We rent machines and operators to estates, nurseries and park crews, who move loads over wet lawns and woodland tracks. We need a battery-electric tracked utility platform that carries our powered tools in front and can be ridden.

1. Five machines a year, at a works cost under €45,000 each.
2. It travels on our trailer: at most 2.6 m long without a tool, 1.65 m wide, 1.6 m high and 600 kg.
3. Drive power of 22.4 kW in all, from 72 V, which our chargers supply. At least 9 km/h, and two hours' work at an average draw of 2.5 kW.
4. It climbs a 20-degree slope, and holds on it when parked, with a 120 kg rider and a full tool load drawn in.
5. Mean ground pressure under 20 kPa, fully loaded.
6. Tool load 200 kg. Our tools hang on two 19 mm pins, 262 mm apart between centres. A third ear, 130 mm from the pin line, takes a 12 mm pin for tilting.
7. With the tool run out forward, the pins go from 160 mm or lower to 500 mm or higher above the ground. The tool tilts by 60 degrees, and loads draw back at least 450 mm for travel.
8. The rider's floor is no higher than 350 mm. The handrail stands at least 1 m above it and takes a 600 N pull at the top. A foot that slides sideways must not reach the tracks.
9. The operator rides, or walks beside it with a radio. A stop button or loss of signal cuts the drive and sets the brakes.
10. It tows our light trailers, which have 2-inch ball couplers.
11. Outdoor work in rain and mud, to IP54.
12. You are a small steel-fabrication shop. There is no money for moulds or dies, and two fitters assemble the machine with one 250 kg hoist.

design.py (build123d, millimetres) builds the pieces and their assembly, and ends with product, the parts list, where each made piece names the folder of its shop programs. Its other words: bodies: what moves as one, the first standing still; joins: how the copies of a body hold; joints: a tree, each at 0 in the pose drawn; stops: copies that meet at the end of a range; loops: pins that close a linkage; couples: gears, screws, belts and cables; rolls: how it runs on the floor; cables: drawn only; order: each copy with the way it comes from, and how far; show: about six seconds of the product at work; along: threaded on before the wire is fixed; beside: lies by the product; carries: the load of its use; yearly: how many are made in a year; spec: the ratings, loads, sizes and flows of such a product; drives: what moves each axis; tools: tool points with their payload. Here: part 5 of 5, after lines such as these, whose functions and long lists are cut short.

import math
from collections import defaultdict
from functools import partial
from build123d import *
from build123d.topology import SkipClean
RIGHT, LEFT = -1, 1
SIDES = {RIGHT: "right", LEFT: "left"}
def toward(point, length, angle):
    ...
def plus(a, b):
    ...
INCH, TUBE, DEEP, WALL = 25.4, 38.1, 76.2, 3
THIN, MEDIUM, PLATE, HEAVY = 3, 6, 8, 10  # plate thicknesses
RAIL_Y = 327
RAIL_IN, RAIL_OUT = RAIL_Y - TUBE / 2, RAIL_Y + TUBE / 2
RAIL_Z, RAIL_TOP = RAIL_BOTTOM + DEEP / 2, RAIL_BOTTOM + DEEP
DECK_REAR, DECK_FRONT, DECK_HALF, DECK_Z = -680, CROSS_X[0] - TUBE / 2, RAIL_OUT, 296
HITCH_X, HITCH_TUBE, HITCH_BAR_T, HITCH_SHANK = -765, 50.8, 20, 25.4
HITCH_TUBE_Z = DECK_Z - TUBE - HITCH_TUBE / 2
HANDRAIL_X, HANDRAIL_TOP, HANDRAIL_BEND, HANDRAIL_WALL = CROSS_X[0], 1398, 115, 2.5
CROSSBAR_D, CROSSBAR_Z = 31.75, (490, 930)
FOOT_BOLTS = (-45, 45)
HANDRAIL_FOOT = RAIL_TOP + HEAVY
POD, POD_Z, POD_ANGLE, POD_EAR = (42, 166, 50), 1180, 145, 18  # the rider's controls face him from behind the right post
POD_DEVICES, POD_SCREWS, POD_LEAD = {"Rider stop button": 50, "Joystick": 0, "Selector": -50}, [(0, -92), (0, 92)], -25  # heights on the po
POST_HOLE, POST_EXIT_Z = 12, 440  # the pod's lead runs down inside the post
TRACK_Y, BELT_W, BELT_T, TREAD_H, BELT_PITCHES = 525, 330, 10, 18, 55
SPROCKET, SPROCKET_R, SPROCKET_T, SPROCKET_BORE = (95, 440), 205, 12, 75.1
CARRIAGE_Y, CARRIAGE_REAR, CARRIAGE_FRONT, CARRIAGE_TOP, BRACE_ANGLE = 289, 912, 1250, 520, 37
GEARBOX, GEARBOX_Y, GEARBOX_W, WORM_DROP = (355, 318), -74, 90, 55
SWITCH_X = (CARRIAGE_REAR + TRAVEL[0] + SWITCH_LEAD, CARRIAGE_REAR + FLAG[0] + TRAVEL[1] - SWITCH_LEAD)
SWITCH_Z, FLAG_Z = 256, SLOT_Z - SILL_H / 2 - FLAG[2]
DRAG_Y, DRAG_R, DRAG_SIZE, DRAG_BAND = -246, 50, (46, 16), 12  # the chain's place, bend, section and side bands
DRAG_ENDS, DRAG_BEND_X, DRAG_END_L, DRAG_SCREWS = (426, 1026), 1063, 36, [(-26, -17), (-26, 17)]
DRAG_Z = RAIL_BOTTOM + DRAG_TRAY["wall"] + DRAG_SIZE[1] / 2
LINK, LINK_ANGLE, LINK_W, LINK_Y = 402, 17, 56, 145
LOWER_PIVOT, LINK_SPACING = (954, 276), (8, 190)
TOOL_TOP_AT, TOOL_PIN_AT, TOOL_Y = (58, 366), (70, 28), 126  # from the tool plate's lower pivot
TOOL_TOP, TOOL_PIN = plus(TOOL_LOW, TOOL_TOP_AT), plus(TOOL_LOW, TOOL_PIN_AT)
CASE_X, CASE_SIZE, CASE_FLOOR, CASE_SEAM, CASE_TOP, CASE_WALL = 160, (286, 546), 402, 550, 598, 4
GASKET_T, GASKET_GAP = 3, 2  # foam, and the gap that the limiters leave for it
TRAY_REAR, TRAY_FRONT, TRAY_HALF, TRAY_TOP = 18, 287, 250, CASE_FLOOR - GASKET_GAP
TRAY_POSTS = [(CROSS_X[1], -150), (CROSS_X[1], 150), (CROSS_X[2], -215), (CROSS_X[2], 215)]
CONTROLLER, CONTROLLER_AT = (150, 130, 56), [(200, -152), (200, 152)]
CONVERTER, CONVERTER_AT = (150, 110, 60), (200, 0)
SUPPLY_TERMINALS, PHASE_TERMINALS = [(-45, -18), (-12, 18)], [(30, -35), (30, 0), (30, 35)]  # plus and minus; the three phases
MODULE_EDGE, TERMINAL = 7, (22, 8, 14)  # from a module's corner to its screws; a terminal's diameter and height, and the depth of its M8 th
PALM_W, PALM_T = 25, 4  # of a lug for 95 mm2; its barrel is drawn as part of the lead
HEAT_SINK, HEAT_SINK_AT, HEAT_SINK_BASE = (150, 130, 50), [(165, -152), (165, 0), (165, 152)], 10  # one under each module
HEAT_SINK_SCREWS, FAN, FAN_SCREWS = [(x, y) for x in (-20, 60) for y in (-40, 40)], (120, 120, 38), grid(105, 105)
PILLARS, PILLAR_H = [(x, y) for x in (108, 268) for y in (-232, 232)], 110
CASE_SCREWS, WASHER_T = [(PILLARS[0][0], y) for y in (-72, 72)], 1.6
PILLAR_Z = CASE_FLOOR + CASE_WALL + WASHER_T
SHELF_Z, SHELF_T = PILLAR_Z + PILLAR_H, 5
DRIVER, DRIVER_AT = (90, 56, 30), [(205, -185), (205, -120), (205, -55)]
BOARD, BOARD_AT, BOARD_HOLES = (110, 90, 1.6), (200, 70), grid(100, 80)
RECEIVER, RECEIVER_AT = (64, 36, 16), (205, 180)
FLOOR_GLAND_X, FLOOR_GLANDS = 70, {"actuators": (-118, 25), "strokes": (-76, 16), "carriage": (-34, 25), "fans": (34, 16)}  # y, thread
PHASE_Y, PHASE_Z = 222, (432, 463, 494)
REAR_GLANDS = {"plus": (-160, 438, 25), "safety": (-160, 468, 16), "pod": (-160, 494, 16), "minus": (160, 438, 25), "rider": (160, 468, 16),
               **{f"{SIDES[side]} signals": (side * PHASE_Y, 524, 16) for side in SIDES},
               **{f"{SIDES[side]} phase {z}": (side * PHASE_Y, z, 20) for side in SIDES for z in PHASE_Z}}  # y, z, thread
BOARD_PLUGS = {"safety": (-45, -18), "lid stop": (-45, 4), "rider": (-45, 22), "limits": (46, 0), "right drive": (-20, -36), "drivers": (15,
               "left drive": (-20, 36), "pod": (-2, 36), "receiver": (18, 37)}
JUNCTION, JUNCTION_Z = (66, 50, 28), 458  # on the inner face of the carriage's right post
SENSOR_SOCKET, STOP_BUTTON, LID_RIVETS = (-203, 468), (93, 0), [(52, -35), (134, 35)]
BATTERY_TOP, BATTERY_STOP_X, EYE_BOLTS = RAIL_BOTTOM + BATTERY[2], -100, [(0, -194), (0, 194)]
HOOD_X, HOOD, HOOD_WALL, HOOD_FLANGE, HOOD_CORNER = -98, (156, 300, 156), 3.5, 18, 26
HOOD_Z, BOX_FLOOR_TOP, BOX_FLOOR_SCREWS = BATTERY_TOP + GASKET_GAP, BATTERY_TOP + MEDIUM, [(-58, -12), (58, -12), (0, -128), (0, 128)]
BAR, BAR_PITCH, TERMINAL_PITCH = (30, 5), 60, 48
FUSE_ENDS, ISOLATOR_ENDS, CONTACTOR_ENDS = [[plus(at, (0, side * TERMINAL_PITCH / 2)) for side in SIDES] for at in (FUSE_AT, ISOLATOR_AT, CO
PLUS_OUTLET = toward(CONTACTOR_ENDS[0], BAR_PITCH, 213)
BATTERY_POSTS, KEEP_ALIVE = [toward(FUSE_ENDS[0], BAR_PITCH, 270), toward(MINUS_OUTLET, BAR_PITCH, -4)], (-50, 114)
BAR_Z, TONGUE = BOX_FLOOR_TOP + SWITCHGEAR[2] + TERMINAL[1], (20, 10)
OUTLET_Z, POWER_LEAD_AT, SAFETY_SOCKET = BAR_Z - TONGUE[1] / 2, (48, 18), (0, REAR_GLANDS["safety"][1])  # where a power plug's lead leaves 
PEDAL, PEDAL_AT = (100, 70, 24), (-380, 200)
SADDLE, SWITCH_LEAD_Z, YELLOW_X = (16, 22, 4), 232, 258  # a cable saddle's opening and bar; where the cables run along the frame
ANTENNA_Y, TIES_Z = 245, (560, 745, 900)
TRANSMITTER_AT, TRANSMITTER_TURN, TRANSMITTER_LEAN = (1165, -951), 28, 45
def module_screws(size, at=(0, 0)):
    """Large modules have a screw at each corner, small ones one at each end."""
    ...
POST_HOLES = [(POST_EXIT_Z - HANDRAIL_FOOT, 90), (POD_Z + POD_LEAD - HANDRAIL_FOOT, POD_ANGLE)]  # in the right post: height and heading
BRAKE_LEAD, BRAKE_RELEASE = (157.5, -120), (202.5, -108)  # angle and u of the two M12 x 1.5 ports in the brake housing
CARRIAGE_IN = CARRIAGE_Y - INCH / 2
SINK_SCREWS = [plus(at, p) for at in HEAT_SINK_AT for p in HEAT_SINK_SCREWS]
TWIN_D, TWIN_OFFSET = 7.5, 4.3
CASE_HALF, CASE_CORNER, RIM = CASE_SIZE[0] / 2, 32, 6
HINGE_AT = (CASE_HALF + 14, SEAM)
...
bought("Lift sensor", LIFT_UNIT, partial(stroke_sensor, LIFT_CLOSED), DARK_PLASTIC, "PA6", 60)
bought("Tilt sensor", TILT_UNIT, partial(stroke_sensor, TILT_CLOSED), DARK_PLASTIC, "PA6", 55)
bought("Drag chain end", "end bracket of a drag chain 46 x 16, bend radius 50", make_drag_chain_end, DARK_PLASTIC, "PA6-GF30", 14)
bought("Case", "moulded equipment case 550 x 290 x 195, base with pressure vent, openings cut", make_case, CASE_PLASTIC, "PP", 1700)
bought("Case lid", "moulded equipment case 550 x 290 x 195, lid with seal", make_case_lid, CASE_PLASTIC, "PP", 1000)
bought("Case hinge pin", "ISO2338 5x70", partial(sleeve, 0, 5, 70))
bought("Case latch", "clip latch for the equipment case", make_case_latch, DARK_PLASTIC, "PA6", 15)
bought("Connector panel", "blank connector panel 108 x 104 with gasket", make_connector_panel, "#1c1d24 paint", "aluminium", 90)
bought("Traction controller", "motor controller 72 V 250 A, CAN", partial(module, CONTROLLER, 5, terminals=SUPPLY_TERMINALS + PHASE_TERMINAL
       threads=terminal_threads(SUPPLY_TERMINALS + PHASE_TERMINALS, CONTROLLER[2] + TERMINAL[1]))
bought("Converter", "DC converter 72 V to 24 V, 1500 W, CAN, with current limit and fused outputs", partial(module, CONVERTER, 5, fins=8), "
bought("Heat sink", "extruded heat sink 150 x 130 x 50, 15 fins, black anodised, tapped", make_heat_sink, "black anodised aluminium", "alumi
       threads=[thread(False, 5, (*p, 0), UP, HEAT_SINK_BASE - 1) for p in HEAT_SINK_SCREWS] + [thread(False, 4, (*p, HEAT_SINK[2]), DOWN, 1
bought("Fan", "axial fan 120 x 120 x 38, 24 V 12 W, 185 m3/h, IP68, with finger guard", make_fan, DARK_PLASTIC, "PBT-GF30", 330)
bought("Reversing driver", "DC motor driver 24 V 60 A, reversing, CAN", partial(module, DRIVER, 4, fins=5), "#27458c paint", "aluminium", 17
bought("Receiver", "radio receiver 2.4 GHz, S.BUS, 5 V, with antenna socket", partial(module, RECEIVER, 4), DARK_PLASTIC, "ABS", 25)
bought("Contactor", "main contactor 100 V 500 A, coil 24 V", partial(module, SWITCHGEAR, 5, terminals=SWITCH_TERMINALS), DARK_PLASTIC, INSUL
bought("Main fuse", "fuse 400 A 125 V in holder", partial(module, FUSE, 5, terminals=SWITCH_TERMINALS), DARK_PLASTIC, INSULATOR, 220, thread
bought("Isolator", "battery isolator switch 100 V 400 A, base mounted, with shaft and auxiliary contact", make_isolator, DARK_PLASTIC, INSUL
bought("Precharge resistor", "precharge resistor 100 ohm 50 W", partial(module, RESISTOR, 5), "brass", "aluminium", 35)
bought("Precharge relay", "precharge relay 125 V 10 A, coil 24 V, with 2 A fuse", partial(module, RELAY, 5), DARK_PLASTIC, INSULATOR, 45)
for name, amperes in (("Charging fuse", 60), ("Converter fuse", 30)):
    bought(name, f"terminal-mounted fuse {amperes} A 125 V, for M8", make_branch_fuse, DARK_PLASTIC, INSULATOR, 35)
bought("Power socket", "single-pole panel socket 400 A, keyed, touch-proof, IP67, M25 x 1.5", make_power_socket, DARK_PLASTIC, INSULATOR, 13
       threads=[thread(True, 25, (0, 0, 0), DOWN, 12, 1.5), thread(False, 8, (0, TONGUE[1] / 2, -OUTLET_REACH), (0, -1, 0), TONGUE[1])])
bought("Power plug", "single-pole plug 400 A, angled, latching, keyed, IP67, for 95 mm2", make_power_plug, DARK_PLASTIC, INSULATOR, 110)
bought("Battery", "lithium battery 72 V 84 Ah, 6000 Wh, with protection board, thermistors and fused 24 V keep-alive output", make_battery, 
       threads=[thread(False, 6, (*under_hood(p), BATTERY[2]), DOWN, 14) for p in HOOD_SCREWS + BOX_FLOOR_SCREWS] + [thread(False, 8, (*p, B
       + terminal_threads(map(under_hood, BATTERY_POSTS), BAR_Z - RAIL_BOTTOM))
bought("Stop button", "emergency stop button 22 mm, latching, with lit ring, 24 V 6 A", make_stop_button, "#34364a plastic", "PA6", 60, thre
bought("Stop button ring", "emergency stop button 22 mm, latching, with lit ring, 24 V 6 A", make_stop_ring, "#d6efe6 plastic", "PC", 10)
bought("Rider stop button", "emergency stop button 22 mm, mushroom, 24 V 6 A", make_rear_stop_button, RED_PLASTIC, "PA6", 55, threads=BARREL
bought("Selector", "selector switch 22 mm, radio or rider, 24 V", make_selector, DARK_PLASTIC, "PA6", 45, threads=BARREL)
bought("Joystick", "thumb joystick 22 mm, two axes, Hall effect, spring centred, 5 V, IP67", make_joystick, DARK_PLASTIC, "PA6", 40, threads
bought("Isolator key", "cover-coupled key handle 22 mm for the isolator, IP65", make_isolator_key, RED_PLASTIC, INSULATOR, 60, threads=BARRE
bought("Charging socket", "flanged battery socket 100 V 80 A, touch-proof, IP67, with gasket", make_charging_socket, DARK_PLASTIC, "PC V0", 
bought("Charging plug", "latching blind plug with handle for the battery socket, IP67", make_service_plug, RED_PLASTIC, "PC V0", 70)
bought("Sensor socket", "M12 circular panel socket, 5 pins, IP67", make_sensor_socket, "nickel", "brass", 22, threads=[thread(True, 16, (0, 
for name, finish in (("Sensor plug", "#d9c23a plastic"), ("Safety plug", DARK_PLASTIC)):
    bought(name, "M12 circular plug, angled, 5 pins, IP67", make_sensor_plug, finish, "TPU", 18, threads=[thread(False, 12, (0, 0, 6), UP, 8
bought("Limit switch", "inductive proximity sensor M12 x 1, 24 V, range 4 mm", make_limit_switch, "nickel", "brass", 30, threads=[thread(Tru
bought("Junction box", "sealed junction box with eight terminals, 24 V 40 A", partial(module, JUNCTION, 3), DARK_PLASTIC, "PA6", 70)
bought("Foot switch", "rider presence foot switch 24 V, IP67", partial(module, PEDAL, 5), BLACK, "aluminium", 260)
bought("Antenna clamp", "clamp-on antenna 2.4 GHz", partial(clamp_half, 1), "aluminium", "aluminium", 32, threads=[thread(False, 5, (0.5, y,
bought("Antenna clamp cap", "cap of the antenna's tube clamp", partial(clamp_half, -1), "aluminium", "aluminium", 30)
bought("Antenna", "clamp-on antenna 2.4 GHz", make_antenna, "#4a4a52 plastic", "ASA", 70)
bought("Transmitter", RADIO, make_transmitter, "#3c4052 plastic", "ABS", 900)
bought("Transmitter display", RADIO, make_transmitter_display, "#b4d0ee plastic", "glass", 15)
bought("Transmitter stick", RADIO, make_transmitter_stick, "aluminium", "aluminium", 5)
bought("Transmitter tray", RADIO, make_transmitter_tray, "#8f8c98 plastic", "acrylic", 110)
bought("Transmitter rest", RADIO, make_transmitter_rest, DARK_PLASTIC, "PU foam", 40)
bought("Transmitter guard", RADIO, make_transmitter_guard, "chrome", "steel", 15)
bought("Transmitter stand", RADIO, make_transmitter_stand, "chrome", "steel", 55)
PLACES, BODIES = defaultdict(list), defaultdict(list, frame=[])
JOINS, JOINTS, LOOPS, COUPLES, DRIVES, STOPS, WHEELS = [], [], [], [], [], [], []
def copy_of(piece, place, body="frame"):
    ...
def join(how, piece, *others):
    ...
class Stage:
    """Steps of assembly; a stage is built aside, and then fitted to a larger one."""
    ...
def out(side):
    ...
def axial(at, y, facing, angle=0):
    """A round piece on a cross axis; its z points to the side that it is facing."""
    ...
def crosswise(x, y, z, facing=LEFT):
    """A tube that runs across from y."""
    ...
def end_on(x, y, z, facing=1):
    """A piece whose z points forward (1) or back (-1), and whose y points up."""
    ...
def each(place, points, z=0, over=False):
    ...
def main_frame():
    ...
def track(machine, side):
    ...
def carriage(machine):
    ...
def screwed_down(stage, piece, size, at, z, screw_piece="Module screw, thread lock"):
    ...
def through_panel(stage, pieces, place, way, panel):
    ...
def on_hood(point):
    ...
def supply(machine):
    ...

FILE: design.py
def electronics(machine):
    cooler, underside = Stage("cooler"), TRAY_TOP - PLATE
    tray = cooler.put("Case tray", Pos(0, 0, underside))
    sinks = each(Pos(0, 0, underside), HEAT_SINK_AT, 0, True)
    cooler.put_all("Heat sink", sinks, DOWN)
    cooler.put_all("Heat sink screw, thread lock", each(Pos(0, 0, TRAY_TOP), SINK_SCREWS), UP)
    cooler.put_all("Fan", [sink * Pos(0, 0, HEAT_SINK[2]) for sink in sinks], DOWN)
    cooler.put_all("Fan screw, thread lock", [p for sink in sinks for p in each(sink, FAN_SCREWS, HEAT_SINK[2] + FAN[2] + 2)], DOWN)
    machine.fit(cooler, UP, travel=120)
    machine.put_all("Tray screw, thread lock", each(Pos(0, 0, TRAY_TOP), TRAY_POSTS), UP)
    machine.joined("glue", "Case gasket", Pos(0, 0, TRAY_TOP), UP, tray)
    box, origin = Stage("case"), Pos(CASE_X, 0, CASE_FLOOR)
    case = box.put("Case", origin)
    join("press", case, *box.put_all("Long limiter", each(Pos(0, 0, TRAY_TOP), PILLARS + CASE_SCREWS), DOWN))

    def through_wall(piece, size, places, way):
        box.put_all(piece, places, way)
        box.put_all(f"Gland nut M{size}", [place * Pos(0, 0, -CASE_WALL) * Rot(180, 0, 0) for place in places], [-w for w in way], travel=20)

    for size in (16, 20, 25):
        through_wall(f"Gland M{size}", size, [end_on(CASE_X - CASE_HALF, y, z, -1) for y, z, thread_size in REAR_GLANDS.values() if thread_size == size], BEHIND)
    for lead, (y, size) in FLOOR_GLANDS.items():
        through_wall("Twin gland" if lead == "actuators" else f"Gland M{size}", size, each(Pos(0, 0, CASE_FLOOR), [(FLOOR_GLAND_X, y)], 0, True), DOWN)
    panel, socket = end_on(CASE_X + CASE_HALF, 0, CASE_FLOOR + PANEL_Z), end_on(CASE_X + CASE_HALF, *SENSOR_SOCKET)
    box.put("Connector panel", panel, AHEAD)
    box.put_all("Panel screw", each(panel, PANEL_SCREWS, THIN), AHEAD)
    box.put_all("Washer M4", each(panel, PANEL_SCREWS, -CASE_WALL, True), BEHIND)
    box.put_all("Lock nut M4", each(panel, PANEL_SCREWS, -CASE_WALL - 0.8, True), BEHIND)
    through_wall("Sensor socket", 16, [socket], AHEAD)
    box.put("Sensor plug", socket, AHEAD)
    machine.fit(box, UP)
    machine.put_all("Washer M6", each(Pos(0, 0, PILLAR_Z - WASHER_T), PILLARS + CASE_SCREWS), UP)
    machine.put_all("Floor screw, thread lock", each(Pos(0, 0, PILLAR_Z), CASE_SCREWS), UP)
    machine.put_all("Pillar", each(Pos(0, 0, PILLAR_Z), PILLARS), UP)
    for at in CONTROLLER_AT:
        screwed_down(machine, "Traction controller", CONTROLLER, at, TRAY_TOP)
    screwed_down(machine, "Converter", CONVERTER, CONVERTER_AT, TRAY_TOP)
    pads = [Pos(*at, TRAY_TOP + CONTROLLER[2] + TERMINAL[1]) for at in CONTROLLER_AT]
    feeds = [pad * Pos(*pole) for pad, pole in zip(pads, SUPPLY_TERMINALS)]  # each takes a supply lead, and the link to the other controller
    for layer in range(2):
        machine.put_all("Cable lug", [feed * Pos(0, 0, layer * PALM_T) for feed in feeds], UP)
    machine.put_all("Terminal washer", [feed * Pos(0, 0, 2 * PALM_T) for feed in feeds], UP)
    machine.put_all("Long terminal bolt", [feed * Pos(0, 0, 2 * PALM_T + WASHER_T) for feed in feeds], UP)
    seats = [p for pad, pole in zip(pads, SUPPLY_TERMINALS[::-1]) for p in each(pad, [*PHASE_TERMINALS, pole])]
    machine.put("Converter fuse", seats[-1] * Rot(0, 0, 180), UP)
    machine.put_all("Terminal washer", seats[:-1], UP)
    machine.put_all("Short terminal bolt", [seat * Pos(0, 0, WASHER_T) for seat in seats], UP)  # one lead's lug lies under each of these bolts
    shelf, top = Stage("shelf"), SHELF_Z + SHELF_T
    shelf.put("Case shelf", Pos(0, 0, SHELF_Z))
    for at in DRIVER_AT:
        screwed_down(shelf, "Reversing driver", DRIVER, at, top, "Small screw")
    screwed_down(shelf, "Receiver", RECEIVER, RECEIVER_AT, top, "Small screw")
    shelf.put_all("Board standoff", each(Pos(*BOARD_AT, top), BOARD_HOLES), UP)
    shelf.put("Control board", Pos(*BOARD_AT, top + 10), UP)
    shelf.put_all("Board screw", each(Pos(*BOARD_AT, top + 10), BOARD_HOLES, BOARD[2]), UP)
    machine.fit(shelf, UP)
    machine.put_all("Shelf screw", each(Pos(0, 0, top), PILLARS), UP)
    cover = Stage("lid")  # unlatched, it swings up on its two pins; it is listed shut, with the frame
    lid = cover.put("Case lid", origin)
    through_panel(cover, ["Stop button", "Stop button ring"], Pos(*STOP_BUTTON, CASE_TOP), UP, CASE_WALL)
    machine.fit(cover, UP)
    for y in HINGE_Y:
        machine.joined("press", "Case hinge pin", axial((CASE_X + HINGE_AT[0], CASE_SEAM), y - 35, LEFT), out(LEFT), case, travel=75)
        machine.joined("snap", "Case latch", Pos(CASE_X - CASE_HALF - RIM, y, CASE_SEAM), BEHIND, case, lid, travel=8)


def on_post(z, angle, reach=0):
    """On the right post: z points outward at that heading, and y up."""
    return Pos(HANDRAIL_X, -RAIL_Y, z) * Rot(0, 0, angle) * end_on(reach, 0, 0)


POD_SEAT = on_post(POD_Z, POD_ANGLE, TUBE / 2 + HEAVY)


def rider_fittings(machine):
    rail = Stage("handrail")
    hoop = rail.put("Handrail", Pos(HANDRAIL_X, 0, HANDRAIL_FOOT))
    bars = [rail.weld("Crossbar", crosswise(HANDRAIL_X, 0, z), DOWN, hoop) for z in CROSSBAR_Z[::-1]]
    feet = [Pos(HANDRAIL_X, side * RAIL_Y, RAIL_TOP) for side in SIDES]
    join("weld", hoop, *rail.put_all("Handrail foot", feet, DOWN))
    outward = Plane(POD_SEAT).z_dir
    seat = rail.weld("Pod plate", POD_SEAT * Pos(0, 0, -HEAVY), outward, hoop)
    rail.put("Grommet 12", on_post(POST_EXIT_Z, POST_HOLES[0][1]), out(LEFT))
    machine.fit(rail, path=[[50, 0, 0], [0, 0, 150]])  # it is set down ahead of the guards, and slid back
    bolts = [(x, 0) for x in FOOT_BOLTS]
    machine.put_all("Handrail bolt", [p for foot in feet for p in each(foot, bolts, HEAVY)], UP, travel=102)
    machine.put_all("Lock nut M10", [p for foot in feet for p in each(foot, bolts, -DEEP, True)], DOWN)
    machine.joined("glue", "Pod gasket", POD_SEAT, outward, seat)
    pod = Stage("pod")
    shell = pod.put("Rider pod", POD_SEAT * Pos(0, 0, GASKET_GAP))
    join("press", shell, *pod.put_all("Long limiter", each(POD_SEAT, POD_SCREWS), -outward))
    for piece, y in POD_DEVICES.items():
        through_panel(pod, [piece], POD_SEAT * Pos(0, y, GASKET_GAP + POD[2]), outward, HOOD_WALL)
    machine.fit(pod, outward)
    machine.put_all("Washer M6", each(POD_SEAT, POD_SCREWS, GASKET_GAP + 4), outward)
    machine.put_all("Hood screw", each(POD_SEAT, POD_SCREWS, GASKET_GAP + 4 + WASHER_T), outward)
    mount = axial((HANDRAIL_X, CROSSBAR_Z[1]), ANTENNA_Y, LEFT)
    join("clamp", machine.step([copy_of("Antenna clamp", mount), copy_of("Antenna", mount)], AHEAD)[0], bars[0])
    machine.put("Antenna clamp cap", mount, BEHIND)
    machine.put_all("Antenna screw", [mount * Pos(-ANTENNA_SEAT, y, 0) * Rot(0, -90, 0) for y in ANTENNA_SCREWS], BEHIND)
    join("tie", hoop, *machine.put_all("Cable tie", [Pos(HANDRAIL_X, RAIL_Y, z) * Rot(0, 0, 45) for z in TIES_Z], in_place="tied"))
    machine.put("Foot switch", Pos(*PEDAL_AT, DECK_Z + THIN), UP)
    machine.put_all("Pedal screw", each(Pos(0, 0, DECK_Z + THIN + 4), module_screws(PEDAL, PEDAL_AT)), UP)
    machine.put_all("Lock nut M5", each(Pos(0, 0, DECK_Z), module_screws(PEDAL, PEDAL_AT), 0, True), DOWN)
    seat = Pos(HITCH_X, 0, HITCH_TUBE_Z - HITCH_TUBE / 2)
    machine.put("Hitch ball", seat, UP)
    machine.put("Hitch nut", seat * Pos(0, 0, -HITCH_BAR_T) * Rot(180, 0, 0), DOWN)


def transmitter(machine):
    place = Pos(*TRANSMITTER_AT, 0) * Rot(0, 0, TRANSMITTER_TURN) * Rot(TRANSMITTER_LEAN, 0, 0)
    parts = [copy_of("Transmitter", place), copy_of("Transmitter display", place * TX_SCREEN_PLANE.offset(-1.5).location)]
    parts += [copy_of("Transmitter stick", p) for p in each(place, TX_STICKS, TX_FACE - 4)]
    parts.append(copy_of("Transmitter stand", place * Pos(0, TX_STAND_Y, TX_BACK) * Rot(0, 0, 90) * Rot(0, 90, 0)))
    for side in SIDES:
        turn = Rot(0, 0, 90 - 90 * side)
        parts += [copy_of("Transmitter tray", place * Pos(side * TX_REST_X, TX_Y + 10, 3) * turn), copy_of("Transmitter rest", place * Pos(side * TX_REST_X, TX_Y + 2, 3))]
        parts.append(copy_of("Transmitter guard", place * Pos(side * TX_HEAD_HALF, 220, 24) * turn))
    return machine.step(parts, UP)


MACHINE = Stage("machine")
MACHINE.fit(main_frame())
for track_side in SIDES:
    track(MACHINE, track_side)
carriage(MACHINE)
supply(MACHINE)
electronics(MACHINE)
rider_fittings(MACHINE)
RADIO_PARTS = transmitter(MACHINE)

def copies(piece):
    shape = MAKERS[piece]()
    return [place * shape for place in PLACES[piece]]


# ======================================================================================================================
# Each is tied to the saddles that it passes, and the ties round the handrail and the gearhead take it in too
# ======================================================================================================================
CABLES = []
RED_LEAD, BLACK_LEAD, PHASE_LEAD, YELLOW_LEAD, BLUE_LEAD, GREEN_LEAD = "#a3242b rubber", "black rubber", "#26262a rubber", "#d9c23a plastic", "#2f7fd0 plastic", "#35b0a5 plastic"


def laid(d, corners, body="frame"):
    """Straight runs, with a bend of a little over three diameters at each corner."""
    points = [Vector(corner) for corner in corners]
    ways = [(b - a).normalized() for a, b in zip(points, points[1:])]
    path = [(points[0], ways[0])]
    for corner, comes, goes in zip(points[1:], ways, ways[1:]):
        back = 3.3 * d * math.tan(math.radians(comes.get_angle(goes) / 2))
        path += [(corner - comes * back, comes), (corner + goes * back, goes)]
    return [[body, list(point), list(way)] for point, way in [*path, (points[-1], ways[-1])]]


def hung(points, shift=(0, 0, 0)):
    """A smooth curve through points, each (body, point)."""
    spots = [Vector(point) + Vector(shift) for _, point in points]
    ways = [(b - a).normalized() for a, b in zip(spots, spots[1:])]
    return [[body, list(spot), list((comes + goes).normalized())] for (body, _), spot, comes, goes in zip(points, spots, ways[:1] + ways, ways + ways[-1:])]


def cable(d, finish, *corners, then=()):
    CABLES.append({"d": d, "finish": finish, "through": [*(laid(d, corners) if corners else []), *then]})


def to_board(plug, height=578):
    """The last two corners of a lead that drops into its plug on the control board."""
    point = plus(BOARD_AT, BOARD_PLUGS[plug])
    return (*point, height), (*point, SHELF_Z + SHELF_T + 10 + BOARD[2])


def through_gland(name, outside, inside):
    y, z, _ = REAR_GLANDS[name]
    return (outside, y, z), (inside, y, z)


def power_box_cables():
    lug_z, socket = BAR_Z + BAR[1] + 8, (HOOD_X + SAFETY_SOCKET[0], 12 - HOOD[1] / 2, SAFETY_SOCKET[1])
    contactor_out, contactor_in = [(*on_hood(p), lug_z) for p in CONTACTOR_ENDS]
    cable(3, RED_LEAD, contactor_in, (-118, -52, lug_z), (-118, -52, 398), (-118, -81, 398))  # by the precharge relay and its resistor, round the contactor
    cable(3, RED_LEAD, (-120, -90, 404), (-120, -90, 420), (-148, -82, 420), (-148, -82, 392))
    cable(3, RED_LEAD, (-148, -102, 392), (-148, -102, 448), (-100, -90, 448), contactor_out)
    cable(4, BLACK_LEAD, socket, (-92, -122, 466), (-62, -125, 440), (-62, -125, 402), (-62, -99, 402))  # the coils of contactor and relay
    cable(4, BLACK_LEAD, (-90, -99, 390), (-90, -128, 390), (-120, -128, 390), (-120, -109, 390))
    keep_alive = on_hood(KEEP_ALIVE)  # by the isolator's auxiliary contact
    cable(4, BLACK_LEAD, (*keep_alive, BATTERY_TOP + 18), (*keep_alive, 404), (-95, 100, 404), (-95, 81, 404))
    cable(4, BLACK_LEAD, (-47, 45, 400), (-31, 45, 400), (-31, -110, 400), (-45, -128, 474), (-84, -120, 474), socket)
    under = HOOD_Z + HOOD[2] - 40  # the charging leads are long enough for the lid to be laid aside
    cable(8, RED_LEAD, (-111, 79, 447), (-111, 125, 457), (-165, 125, 457), (-165, -66, 457), (-104, -66, 457), (-104, -66, under))
    cable(8, BLACK_LEAD, (*on_hood(BATTERY_POSTS[1]), lug_z), (-38, 85, 457), (-38, -24, 457), (-92, -24, 457), (-92, -24, under))


def power_cables():
    """95 mm2 from the power box to the controllers, and 35 mm2 to the motors."""
    terminals = {side: [plus(at, p) for p in SUPPLY_TERMINALS] for side, at in zip(SIDES, CONTROLLER_AT)}
    lug_z = TRAY_TOP + CONTROLLER[2] + TERMINAL[1] + 9
    for pole, (side, gland_name, finish) in enumerate(((RIGHT, "plus", RED_LEAD), (LEFT, "minus", BLACK_LEAD))):
        x, y, end = HOOD_X + PLUS_OUTLET[0] + POWER_LEAD_AT[0], side * (HOOD[1] / 2 + POWER_LEAD_AT[1]), terminals[side][pole]
        cable(17, finish, (x, y, OUTLET_Z), (x + 16, y, OUTLET_Z), *through_gland(gland_name, -32, 64), (115, end[1], lug_z), (*end, lug_z))
        cable(17, finish, (*terminals[RIGHT][pole], lug_z), (*terminals[LEFT][pole], lug_z))
    x, y = terminals[LEFT][0]  # 4 mm2 to the converter
    cable(6, RED_LEAD, (x - 36, y, lug_z), (96, y, lug_z), (96, 40, 445), (139, 40, 445))
    cable(6, BLACK_LEAD, (*terminals[RIGHT][1], lug_z - 5), (210, -105, lug_z - 5), (210, -54, 445))
    for side, name in SIDES.items():
        at = CONTROLLER_AT[side > 0]
        for k, z in enumerate(PHASE_Z):
            low, lane = SPROCKET[1] + 25 * (k - 1), side * (186 + 12 * k)
            cable(11, PHASE_LEAD, (-57, side * 327, low), (-105, side * 327, low), *through_gland(f"{name} phase {z}", -105, 48), (112, lane, 497), (188 + 12 * k, lane, 497),
                  (*plus(at, PHASE_TERMINALS[::side][k]), lug_z))
        cable(8, BLACK_LEAD, (-40, side * 315, 482), (-40, side * 315, 512), *through_gland(f"{name} signals", -45, 48), (88, side * 221, 510), (135, side * 221, 510), (170, side * 240, 465), (185, side * 216, 435))
        (x0, z0), (x1, z1) = [toward(SPROCKET, radius, -side * BRAKE_LEAD[0]) for radius in (64, 160)]
        y = side * (TRACK_Y + BRAKE_LEAD[1])
        cable(5, BLACK_LEAD, (x0, y, z0), (x1, y, z1), (x1, side * 335, z1), (x1, side * 335, SPROCKET[1] - side * 42))
        cable(6, BLACK_LEAD, (139, side * 110, 445), (104, side * 110, 445), (104, side * 110, 568), *to_board(f"{name} drive", 568))


def in_pod(*points):
    return [tuple((POD_SEAT * Pos(point)).position) for point in points]


def control_cables():
    x, z = HOOD_X + SAFETY_SOCKET[0], SAFETY_SOCKET[1]
    cable(8, BLACK_LEAD, (x + 32, -HOOD[1] / 2 - 30, z), (x + 42, -HOOD[1] / 2 - 30, z), *through_gland("safety", -24, 74), (74, -150, 578), *to_board("safety"))
    barrels, behind = GASKET_GAP + POD[2] - KEY_BARREL, -HEAVY - TUBE / 2 - 8
    cable(7.5, BLACK_LEAD, *in_pod((0, -11, 32), (0, POD_LEAD, 10), (0, POD_LEAD, behind)), (HANDRAIL_X, -RAIL_Y - 8, POST_EXIT_Z), (HANDRAIL_X, -250, POST_EXIT_Z),
          *through_gland("pod", -200, 56), (56, -90, 586), (56, 70, 586), *to_board("pod", 586))
    for x, device in ((7, "Rider stop button"), (-7, "Selector")):  # their cores run on from the stick's
        cable(3, BLACK_LEAD, *in_pod((x, 0, barrels), (x, 0, barrels - 11), (x, POD_DEVICES[device], barrels - 11), (x, POD_DEVICES[device], barrels)))
    # The lid's lead goes round by the hinge, so that the lid opens fully
    cable(5, BLACK_LEAD, (*STOP_BUTTON, 561), (*STOP_BUTTON, 535), (125, 20, 535), (125, 20, 588), (275, 20, 588), (275, 74, 588), *to_board("lid stop", 588))
    cable(5, BLACK_LEAD, (-344, 180, 315), (-285, 180, 315), (-285, 180, 372), (-215, 172, 372), *through_gland("rider", -185, 48), (48, 92, 578), *to_board("rider"))
    cable(4, BLACK_LEAD, (*RECEIVER_AT, 537), (*RECEIVER_AT, 570), *to_board("receiver", 570))
    cable(5, BLACK_LEAD, (295, SENSOR_SOCKET[0], SENSOR_SOCKET[1]), (268, SENSOR_SOCKET[0], SENSOR_SOCKET[1]), (268, -150, 492), (290, -100, 492), (290, -100, 578), *to_board("limits"))
    cable(4, BLACK_LEAD, (215, -55, 551), (215, -55, 572), *to_board("drivers", 572))
    for (_, y0), (_, y1) in zip(DRIVER_AT, DRIVER_AT[1:]):  # CAN from driver to driver, and on to the converter
        cable(4, BLACK_LEAD, (230, y0 + 15, 551), (230, y0 + 15, 570), (230, y1 - 15, 570), (230, y1 - 15, 551))
    cable(4, BLACK_LEAD, (236, -40, 540), (288, -20, 540), (288, -20, 445), (261, -20, 445))
    for k, (_, y) in enumerate(DRIVER_AT):  # two cores, 24 V from the converter
        cable(7, BLACK_LEAD, (139, 16 * k - 46, 445), (112, 16 * k - 46, 445), (112, y + 18, 533), (174, y + 18, 533))
    fan_x, fan_z, y = HEAT_SINK_AT[1][0] - FAN[0] / 2, TRAY_TOP - PLATE - HEAT_SINK[2] - FAN[2] / 2, FLOOR_GLANDS["fans"][0]
    cable(5, BLACK_LEAD, (139, y, 432), (FLOOR_GLAND_X, y, 432), (FLOOR_GLAND_X, y, fan_z), (fan_x, y, fan_z))
    for side in SIDES:  # from the middle fan to its neighbours
        cable(4, BLACK_LEAD, (fan_x + 20, side * FAN[1] / 2, fan_z), (fan_x + 20, side * (HEAT_SINK_AT[2][1] - FAN[1] / 2), fan_z))
    post = plus((HANDRAIL_X, RAIL_Y), toward((0, 0), TUBE / 2 + 10, 25))
    cable(5, BLACK_LEAD, (HANDRAIL_X + 45, RAIL_Y + 12, CROSSBAR_Z[1] - 3), (HANDRAIL_X + 45, RAIL_Y + 12, 895), (*post, 860), (*post, 302), (-150, 295, 302), (-150, 295, 390), *through_gland("antenna", -130, 60),
          (80, 189, 531), (187, 189, 531))
    plug = (CASE_X + CASE_SIZE[0] / 2 + 30, SENSOR_SOCKET[0], SENSOR_SOCKET[1] - 32)
    cable(5, YELLOW_LEAD, plug, (plug[0] - 4, -204, 405), (312, -208, 355), (281, -208, 300), (YELLOW_X, -170, RAIL_TOP + 3.3), (YELLOW_X, 100, RAIL_TOP + 3.3), (240, 165, 290), (280, 190, 280), (290, 280, 255), (370, 296, 246),
          (400, 292, 205), (SWITCH_X[0], CARRIAGE_Y, 205), (SWITCH_X[0], CARRIAGE_Y, SWITCH_Z - 26))
    cable(6, BLACK_LEAD, (SWITCH_X[0] + 6, CARRIAGE_Y, 236), (485, 296, 222), (540, RAIL_IN - 4, SWITCH_LEAD_Z), (880, RAIL_IN - 4, SWITCH_LEAD_Z), (935, CARRIAGE_Y, 205), (SWITCH_X[1], CARRIAGE_Y, 205), (SWITCH_X[1], CARRIAGE_Y, SWITCH_Z - 26))


def drag_chain_bend(y):
    """Round the drag chain's bend to its moving end."""
    x, top = DRAG_BEND_X, DRAG_Z + 2 * DRAG_R
    return [["carriage", [x, y, DRAG_Z], AHEAD], ["carriage", [x + DRAG_R, y, DRAG_Z + DRAG_R], UP], ["carriage", [x, y, top], BEHIND], ["carriage", [DRAG_ENDS[1], y, top], BEHIND]]

def carriage_cables():
    x, y = FLOOR_GLAND_X, FLOOR_GLANDS["carriage"][0]
    cable(10, BLACK_LEAD, (174, DRIVER_AT[2][1] - 2, 546), (x, y, 546), (x, y, 291), (215, -156, 291), (365, -156, 291), (425, -156, 235), (480, GEARBOX_Y - 44, 235), (650, GEARBOX_Y - 44, 235), (685, GEARBOX_Y - 39, 245))
    for side in SIDES:
        y = DRAG_Y + side * (DRAG_SIZE[0] - DRAG_BAND) / 2
        cable(DRAG_BAND, DARK_PLASTIC, then=[["frame", [DRAG_ENDS[0], y, DRAG_Z], AHEAD], *drag_chain_bend(y)])
    twin, strokes, level = FLOOR_GLANDS["actuators"][0], FLOOR_GLANDS["strokes"][0], RAIL_TOP + 5
    leads = [(TWIN_D, twin + side * TWIN_OFFSET, [(174, start - 10, 546), (x, twin + side * TWIN_OFFSET, 546)]) for side, (_, start) in zip(SIDES, DRIVER_AT)]
    leads.append((6, strokes, [*to_board("strokes", 560)[::-1], (x + 10, strokes, 560), (x, strokes, 500)]))
    for k, (d, y, inside) in enumerate(leads):
        lane, up = DRAG_Y + 7.4 * (k - 1), (CARRIAGE_REAR + 18, 4 - CARRIAGE_IN + 4 + 8 * k)
        riser = [["carriage", [DRAG_ENDS[1] - DRAG_END_L, lane, DRAG_Z + 2 * DRAG_R], BEHIND], ["carriage", [*up, 370], UP], ["carriage", [*up, JUNCTION_Z - 19], UP]]
        cable(d, BLACK_LEAD, *inside, (x, y, level), (118 + 4 * k, y, level), (205 + 4 * k, lane, level), (305, lane, level), (370, lane, DRAG_Z), (DRAG_ENDS[0], lane, DRAG_Z), then=drag_chain_bend(lane) + riser)
    arm, front = "right lower arm", CARRIAGE_REAR + DEEP / 2 + JUNCTION[1] / 2 - 1

    def home(low, z):
        """Back along the inner face of the lower arm, and between the links to the junction box."""
        run = [(arm, (x, -138, z)) for x, z in (toward(toward(LOWER_PIVOT, along, LINK_ANGLE), low, LINK_ANGLE + 90) for along in (240, 120))]
        return [*run, ("carriage", (1016, -138, 356 + low)), ("carriage", (1004, -165, 376 + low)), ("carriage", (1012, -225, 410 + low)), ("carriage", (1000, -258, z - 4)), ("carriage", (front, -260, z))]

    def coil(radius, y=-38):
        return [("tilt cylinder", (x, y - 1.6 * k, z)) for k, (x, z) in enumerate(toward((1256, 620), radius, 90 + 45 * k) for k in range(13))]

    wrist = [("right tool plate", (1316, -108, 492)), ("right tool plate", (1296, -130, 464)), (arm, (1262, -139, 406)), (arm, (1232, -138, 372))]
    for finish, shift, radius in ((BLUE_LEAD, (0, 0, 0), 38), (GREEN_LEAD, (-3.4, 1.5, 3), 27)):
        lift = [("lift cylinder", (1203, 0, 601)), ("lift cylinder", (1205, -6, 645)), ("lift cylinder", (1206, -35, 672)), ("right front leg", (1216, -85, 660)), ("right front leg", (1220, -132, 632)),
                ("right upper link", (1211, -165, 578)), ("right upper link", (1204, -168, 505)), (arm, (1216, -156, 450)), (arm, (1242, -142, 424)), (arm, (1244, -138, 398)), (arm, (1220, -138, 378))]
        tilt = [("tilt cylinder", (1368, -61, 620)), ("tilt cylinder", (1316, -48, 644)), *coil(radius), ("tilt cylinder", (1300, -72, 590)), ("right tool plate", (1324, -96, 548))]
        cable(4.5, finish, then=hung(lift + home(16, JUNCTION_Z + 6), shift))
        cable(4.5, finish, then=hung(tilt + wrist + home(4, JUNCTION_Z - 6), shift))
    # The stroke sensors' leads have a bow and a coil of slack for the actuators' travel
    bow = [("lift cylinder", point) for point in ((1088, 35, 545), (1064, 30, 556), (1054, 22, 596), (1052, -2, 616), (1054, -28, 596), (1058, -36, 535))]
    lift = [*bow, ("carriage", (1026, -80, 470)), ("carriage", (1026, -112, 412))]
    tilt = [("tilt cylinder", (1388, 28, 560)), ("tilt cylinder", (1356, 18, 566)), ("tilt cylinder", (1300, -4, 634)), *coil(27, -15), ("tilt cylinder", (1300, -52, 570))]
    cable(4, BLACK_LEAD, then=hung(lift + home(26, JUNCTION_Z + 15)[2:]))
    cable(4, BLACK_LEAD, then=hung(tilt + wrist + home(-2, JUNCTION_Z - 14), (0, 7, 0)))


power_box_cables()
power_cables()
control_cables()
carriage_cables()


if __name__ == "__main__":
    assembly = Compound(children=[
        *copies("Lower rail"),  # Lower rail
        *copies("Upright rail sleeve"),  # Upright rail sleeve
        *copies("Cross rail sleeve"),  # Cross rail sleeve
        *copies("Upper rail"),  # Upper rail
        *copies("Rail strip"),  # Rail strip
        *copies("Rail back plate"),  # Rail back plate
        *copies("Rail gusset"),  # Rail gusset
        *copies("Upper rail plug"),  # Upper rail plug
        *copies("Lower rail plug"),  # Lower rail plug
        *copies("Rail end plate"),  # Rail end plate
        *copies("Cross member"),  # Cross member
        *copies("Centre tube"),  # Centre tube
        *copies("Return lug"),  # Return lug
        *copies("Idler arm"),  # Idler arm
        *copies("Gearbox lug"),  # Gearbox lug
        *copies("Gearbox plate"),  # Gearbox plate
        *copies("Outrigger"),  # Outrigger
        *copies("Outrigger flange"),  # Outrigger flange
        *copies("Nose drop"),  # Nose drop
        *copies("Nose outrigger"),  # Nose outrigger
        *copies("Nose flange"),  # Nose flange
        *copies("Battery tray"),  # Battery tray
        *copies("Tray post"),  # Tray post
        *copies("Stop post"),  # Stop post
        *copies("Switch bracket"),  # Switch bracket
        *copies("Strap post"),  # Strap post
        *copies("Battery stop"),  # Battery stop
        *copies("Cable saddle"),  # Cable saddle
        *copies("Deck joist"),  # Deck joist
        *copies("Handrail"),  # Handrail
        *copies("Crossbar"),  # Crossbar
        *copies("Deck bearer"),  # Deck bearer
        *copies("Deck tail tube"),  # Deck tail tube
        *copies("Deck gusset"),  # Deck gusset
        *copies("Deck"),  # Deck
        *copies("Deck guard"),  # Deck guard
        *copies("Draw tube"),  # Draw tube
        *copies("Hitch bar"),  # Hitch bar
        *copies("Handrail foot"),  # Handrail foot
        *copies("Hold-down foot"),  # Hold-down foot
        *copies("Battery strap"),  # Battery strap
        *copies("Carriage sill"),  # Carriage sill
        *copies("Carriage post"),  # Carriage post
        *copies("Post cap"),  # Post cap
        *copies("Carriage brace"),  # Carriage brace
        *copies("Top cross tube"),  # Top cross tube
        *copies("Low cross tube"),  # Low cross tube
        *copies("Inner pivot plate"),  # Inner pivot plate
        *copies("Outer pivot plate"),  # Outer pivot plate
        *copies("Leg lug"),  # Leg lug
        *copies("Lug back"),  # Lug back
        *copies("Actuator bracket"),  # Actuator bracket
        *copies("Actuator boss"),  # Actuator boss
        *copies("Anchor plate"),  # Anchor plate
        *copies("Roller stub"),  # Roller stub
        *copies("Chain comb"),  # Chain comb
        *copies("Chain keeper"),  # Chain keeper
        *copies("Switch flag"),  # Switch flag
        *copies("Drag chain tray"),  # Drag chain tray
        *copies("Drag chain lug"),  # Drag chain lug
        *copies("Pod plate"),  # Pod plate
        *copies("Hold-down axle"),  # Hold-down axle
        *copies("Upper link"),  # Upper link
        *copies("Lower arm"),  # Lower arm
        *copies("Front leg"),  # Front leg
        *copies("Rear leg"),  # Rear leg
        *copies("Tool plate"),  # Tool plate
        *copies("Apex block"),  # Apex block
        *copies("Tilt bar"),  # Tilt bar
        *copies("Pivot boss"),  # Pivot boss
        *copies("Pivot collar"),  # Pivot collar
        *copies("Wheel axle"),  # Wheel axle
        *copies("Outer side plate"),  # Outer side plate
        *copies("Inner side plate"),  # Inner side plate
        *copies("Hub stay"),  # Hub stay
        *copies("Hold-down box"),  # Hold-down box
        *copies("Hold-down box cap"),  # Hold-down box cap
        *copies("Hold-down bracket"),  # Hold-down bracket
        *copies("Outer nose plate"),  # Outer nose plate
        *copies("Inner nose plate"),  # Inner nose plate
        *copies("Tension block"),  # Tension block
        *copies("Tension cover"),  # Tension cover
        *copies("Tie tube"),  # Tie tube
        *copies("Sprocket"),  # Sprocket
        *copies("Idler axle"),  # Idler axle
        *copies("Sprocket hub"),  # Sprocket hub
        *copies("Idler pin"),  # Idler pin
        *copies("Idler sleeve"),  # Idler sleeve
        *copies("Pivot sleeve"),  # Pivot sleeve
        *copies("Carriage roller"),  # Carriage roller
        *copies("Hub shaft"),  # Hub shaft
        *copies("Actuator pin"),  # Actuator pin
        *copies("Pivot bush"),  # Pivot bush
        *copies("Road wheel"),  # Road wheel
        *copies("Rear idler"),  # Rear idler
        *copies("Wheel cap"),  # Wheel cap
        *copies("Hold-down sleeve"),  # Hold-down sleeve
        *copies("Hub housing"),  # Hub housing
        *copies("Case tray"),  # Case tray
        *copies("Case shelf"),  # Case shelf
        *copies("Power box floor"),  # Power box floor
        *copies("Brake housing"),  # Brake housing
        *copies("Hold-down collar"),  # Hold-down collar
        *copies("Hold-down spacer"),  # Hold-down spacer
        *copies("Wheel hub"),  # Wheel hub
        *copies("Bus bar"),  # Bus bar
        *copies("Hub cap"),  # Hub cap
        *copies("Power box hood"),  # Power box hood
        *copies("Hood lid"),  # Hood lid
        *copies("Rider pod"),  # Rider pod
        *copies("Battery pad"),  # Battery pad
        *copies("Case gasket"),  # Case gasket
        *copies("Hood gasket"),  # Hood gasket
        *copies("Lid gasket"),  # Lid gasket
        *copies("Pod gasket"),  # Pod gasket
        *copies("Control board"),  # Control board
        *copies("Wheel screw, thread lock"),  # Wheel screw, thread lock
        *copies("Roller screw, thread lock"),  # Roller screw, thread lock
        *copies("Axle bolt, thread lock"),  # Axle bolt, thread lock
        *copies("Flange bolt, thread lock"),  # Flange bolt, thread lock
        *copies("Short bolt, thread lock"),  # Short bolt, thread lock
        *copies("Drive bolt, thread lock"),  # Drive bolt, thread lock
        *copies("Sprocket bolt, thread lock"),  # Sprocket bolt, thread lock
        *copies("Trunnion bolt, thread lock"),  # Trunnion bolt, thread lock
        *copies("Gearbox bolt, thread lock"),  # Gearbox bolt, thread lock
        *copies("Gearbox screw, thread lock"),  # Gearbox screw, thread lock
        *copies("Idler bolt"),  # Idler bolt
        *copies("Panel screw"),  # Panel screw
        *copies("Pedal screw"),  # Pedal screw
        *copies("Junction screw"),  # Junction screw
        *copies("Set screw, thread lock"),  # Set screw, thread lock
        *copies("Antenna screw"),  # Antenna screw
        *copies("Hub screw, thread lock"),  # Hub screw, thread lock
        *copies("Hub cap screw"),  # Hub cap screw
        *copies("Brake housing screw, thread lock"),  # Brake housing screw, thread lock
        *copies("Brake screw, thread lock"),  # Brake screw, thread lock
        *copies("Cover screw, thread lock"),  # Cover screw, thread lock
        *copies("Hold-down foot screw"),  # Hold-down foot screw
        *copies("Handrail bolt"),  # Handrail bolt
        *copies("Clamp screw, thread lock"),  # Clamp screw, thread lock
        *copies("Rear pivot bolt, thread lock"),  # Rear pivot bolt, thread lock
        *copies("Front pivot bolt"),  # Front pivot bolt
        *copies("Leg pivot bolt"),  # Leg pivot bolt
        *copies("Floor screw, thread lock"),  # Floor screw, thread lock
        *copies("Hood screw"),  # Hood screw
        *copies("Tray screw, thread lock"),  # Tray screw, thread lock
        *copies("Shelf screw"),  # Shelf screw
        *copies("Module screw, thread lock"),  # Module screw, thread lock
        *copies("Box screw, thread lock"),  # Box screw, thread lock
        *copies("Small screw"),  # Small screw
        *copies("Board screw"),  # Board screw
        *copies("Motor screw, thread lock"),  # Motor screw, thread lock
        *copies("Heat sink screw, thread lock"),  # Heat sink screw, thread lock
        *copies("Fan screw, thread lock"),  # Fan screw, thread lock
        *copies("Terminal bolt"),  # Terminal bolt
        *copies("Short terminal bolt"),  # Short terminal bolt
        *copies("Long terminal bolt"),  # Long terminal bolt
        *copies("Cover stud, thread lock"),  # Cover stud, thread lock
        *copies("Tension rod, thread lock"),  # Tension rod, thread lock
        *copies("Tension nut"),  # Tension nut
        *copies("Dowel"),  # Dowel
        *copies("Lid insert"),  # Lid insert
        *copies("Eye bolt"),  # Eye bolt
        *copies("Lock nut M4"),  # Lock nut M4
        *copies("Lock nut M5"),  # Lock nut M5
        *copies("Lock nut M8"),  # Lock nut M8
        *copies("Lock nut M10"),  # Lock nut M10
        *copies("Lock nut M12"),  # Lock nut M12
        *copies("Washer M8"),  # Washer M8
        *copies("Roller washer"),  # Roller washer
        *copies("Terminal washer"),  # Terminal washer
        *copies("Cable lug"),  # Cable lug
        *copies("Washer M12"),  # Washer M12
        *copies("Pivot washer"),  # Pivot washer
        *copies("Washer M6"),  # Washer M6
        *copies("Washer M5"),  # Washer M5
        *copies("Washer M4"),  # Washer M4
        *copies("Limiter"),  # Limiter
        *copies("Long limiter"),  # Long limiter
        *copies("Keeper spacer"),  # Keeper spacer
        *copies("Hub cap O-ring"),  # Hub cap O-ring
        *copies("Pin clip"),  # Pin clip
        *copies("Rod pin"),  # Rod pin
        *copies("Hairpin clip"),  # Hairpin clip
        *copies("Wheel bearing inner ring"),  # Wheel bearing inner ring
        *copies("Wheel bearing outer ring"),  # Wheel bearing outer ring
        *copies("Roller bearing inner ring"),  # Roller bearing inner ring
        *copies("Roller bearing outer ring"),  # Roller bearing outer ring
        *copies("Wheel circlip"),  # Wheel circlip
        *copies("Roller circlip"),  # Roller circlip
        *copies("Hub bearing cup"),  # Hub bearing cup
        *copies("Hub bearing cone"),  # Hub bearing cone
        *copies("Hub seal"),  # Hub seal
        *copies("Hub lock nut"),  # Hub lock nut
        *copies("Hub circlip"),  # Hub circlip
        *copies("Buffer"),  # Buffer
        *copies("Hitch ball"),  # Hitch ball
        *copies("Hitch nut"),  # Hitch nut
        *copies("Pillar"),  # Pillar
        *copies("Board standoff"),  # Board standoff
        *copies("Gland M12"),  # Gland M12
        *copies("Gland M16"),  # Gland M16
        *copies("Gland M20"),  # Gland M20
        *copies("Gland M25"),  # Gland M25
        *copies("Twin gland"),  # Twin gland
        *copies("Gland nut M16"),  # Gland nut M16
        *copies("Gland nut M20"),  # Gland nut M20
        *copies("Gland nut M25"),  # Gland nut M25
        *copies("Grommet 12"),  # Grommet 12
        *copies("Cable tie"),  # Cable tie
        *copies("Long cable tie"),  # Long cable tie
        *copies("Panel nut"),  # Panel nut
        *copies("Track belt"),  # Track belt
        *copies("Track motor"),  # Track motor
        *copies("Track motor stator"),  # Track motor stator
        *copies("Track motor rotor"),  # Track motor rotor
        *copies("Brake"),  # Brake
        *copies("Brake disc"),  # Brake disc
        *copies("Brake release"),  # Brake release
        *copies("Reducer"),  # Reducer
        *copies("Reducer input"),  # Reducer input
        *copies("Reducer output"),  # Reducer output
        *copies("Worm gearbox"),  # Worm gearbox
        *copies("Gearbox shaft"),  # Gearbox shaft
        *copies("Gearhead flange"),  # Gearhead flange
        *copies("Gearhead ring"),  # Gearhead ring
        *copies("Motor flange"),  # Motor flange
        *copies("Carriage motor"),  # Carriage motor
        *copies("Motor end bell"),  # Motor end bell
        *copies("Drive sprocket"),  # Drive sprocket
        *copies("Torque limiter"),  # Torque limiter
        *copies("Chain idler"),  # Chain idler
        *copies("Tension idler"),  # Tension idler
        *copies("Chain"),  # Chain
        *copies("Lift actuator"),  # Lift actuator
        *copies("Lift rod"),  # Lift rod
        *copies("Tilt actuator"),  # Tilt actuator
        *copies("Tilt rod"),  # Tilt rod
        *copies("Lift sensor"),  # Lift sensor
        *copies("Tilt sensor"),  # Tilt sensor
        *copies("Drag chain end"),  # Drag chain end
        *copies("Case"),  # Case
        *copies("Case lid"),  # Case lid
        *copies("Case hinge pin"),  # Case hinge pin
        *copies("Case latch"),  # Case latch
        *copies("Connector panel"),  # Connector panel
        *copies("Traction controller"),  # Traction controller
        *copies("Converter"),  # Converter
        *copies("Heat sink"),  # Heat sink
        *copies("Fan"),  # Fan
        *copies("Reversing driver"),  # Reversing driver
        *copies("Receiver"),  # Receiver
        *copies("Contactor"),  # Contactor
        *copies("Main fuse"),  # Main fuse
        *copies("Isolator"),  # Isolator
        *copies("Precharge resistor"),  # Precharge resistor
        *copies("Precharge relay"),  # Precharge relay
        *copies("Charging fuse"),  # Charging fuse
        *copies("Converter fuse"),  # Converter fuse
        *copies("Power socket"),  # Power socket
        *copies("Power plug"),  # Power plug
        *copies("Battery"),  # Battery
        *copies("Stop button"),  # Stop button
        *copies("Stop button ring"),  # Stop button ring
        *copies("Rider stop button"),  # Rider stop button
        *copies("Selector"),  # Selector
        *copies("Joystick"),  # Joystick
        *copies("Isolator key"),  # Isolator key
        *copies("Charging socket"),  # Charging socket
        *copies("Charging plug"),  # Charging plug
        *copies("Sensor socket"),  # Sensor socket
        *copies("Sensor plug"),  # Sensor plug
        *copies("Safety plug"),  # Safety plug
        *copies("Limit switch"),  # Limit switch
        *copies("Junction box"),  # Junction box
        *copies("Foot switch"),  # Foot switch
        *copies("Antenna clamp"),  # Antenna clamp
        *copies("Antenna clamp cap"),  # Antenna clamp cap
        *copies("Antenna"),  # Antenna
        *copies("Transmitter"),  # Transmitter
        *copies("Transmitter display"),  # Transmitter display
        *copies("Transmitter stick"),  # Transmitter stick
        *copies("Transmitter tray"),  # Transmitter tray
        *copies("Transmitter rest"),  # Transmitter rest
        *copies("Transmitter guard"),  # Transmitter guard
        *copies("Transmitter stand"),  # Transmitter stand
    ])

product = {
    "name": "Tracked all-terrain utility platform",
    "yearly": 5,
    "pieces": PIECES,
    "bodies": BODIES,
    "joins": JOINS,
    "joints": JOINTS,
    "loops": LOOPS,
    "couples": COUPLES,
    "stops": STOPS,
    "drives": DRIVES,
    # The wheels named run on the inside of the belts, and the belts on the floor
    "rolls": {"along": [1, 0, 0], "wheels": WHEELS, "driven_by": WHEELS[0][0]},
    "tools": [{"on": "Tool plate-1", "at": [TOOL_PIN[0], -TOOL_Y - HEAVY / 2, TOOL_PIN[1]], "payload_kg": 200}],
    "carries": [{"on": ["Deck-1"], "newtons": 1200}, {"on": ["Tool plate-1", "Tool plate-2"], "newtons": 2000}],
    "beside": RADIO_PARTS,
    # 72 V, 370 A at full power: battery, 400 A fuse, isolator and contactor on copper bars of 150 mm2; then 95 mm2 to both traction controllers, which together are held to 390 A.
    # Each branch has a fuse at its source: 60 A for the charging socket (16 mm2), 30 A for the converter (4 mm2), 2 A for the precharge relay and its resistor.
    # 24 V, 62 A: converter to the three reversing drivers, of which one works at a time, and to the three fans.
    # 24 V, 4 A: the socket of the battery's fused keep-alive output, by the isolator's auxiliary contact, to the control board, which makes 5 V and 3.3 V.
    # Track motors: three phase leads of 35 mm2 each from their controllers; encoder, thermistor and brake share a signal cable.
    # Brakes, contactor and precharge relay: switched by the board, and fed through both stop buttons in series, as are the drivers' enables; a stop leaves the bus dead.
    # Carriage motor and its encoder: the third driver, through the floor. Lift and tilt: the first and second, by the drag chain and the junction box.
    # Inputs of the board: both stroke sensors (by the drag chain), limit switches (yellow lead), the pod's stick and selector (through the right post), foot switch and receiver.
    # Controllers, drivers and converter: on its CAN bus.
    "cables": CABLES,
    "order": MACHINE.steps,
    "show": [{"move": {"carriage": 42}, "seconds": 0.5}, {"move": {"lift": -35, "tilt": 60}, "seconds": 1.1}, {"move": {"right track": 120, "left track": 120}, "seconds": 1.1},
             {"move": {"lift": 18, "tilt": 0}, "seconds": 1.3}, {"move": {"carriage": -470}, "seconds": 1.3}, {"move": {"right track": 0, "left track": 0}, "seconds": 1.1}],
    "spec": {"grams": 520000,
             "volts": 72, "watts": 22400, "ip": 54, "use": "vehicle, outdoor",
             "loads": [{"on": "Handrail-1", "newtons": 600, "way": [-1, 0, 0], "at": [HANDRAIL_X, 0, HANDRAIL_TOP]}]},
}
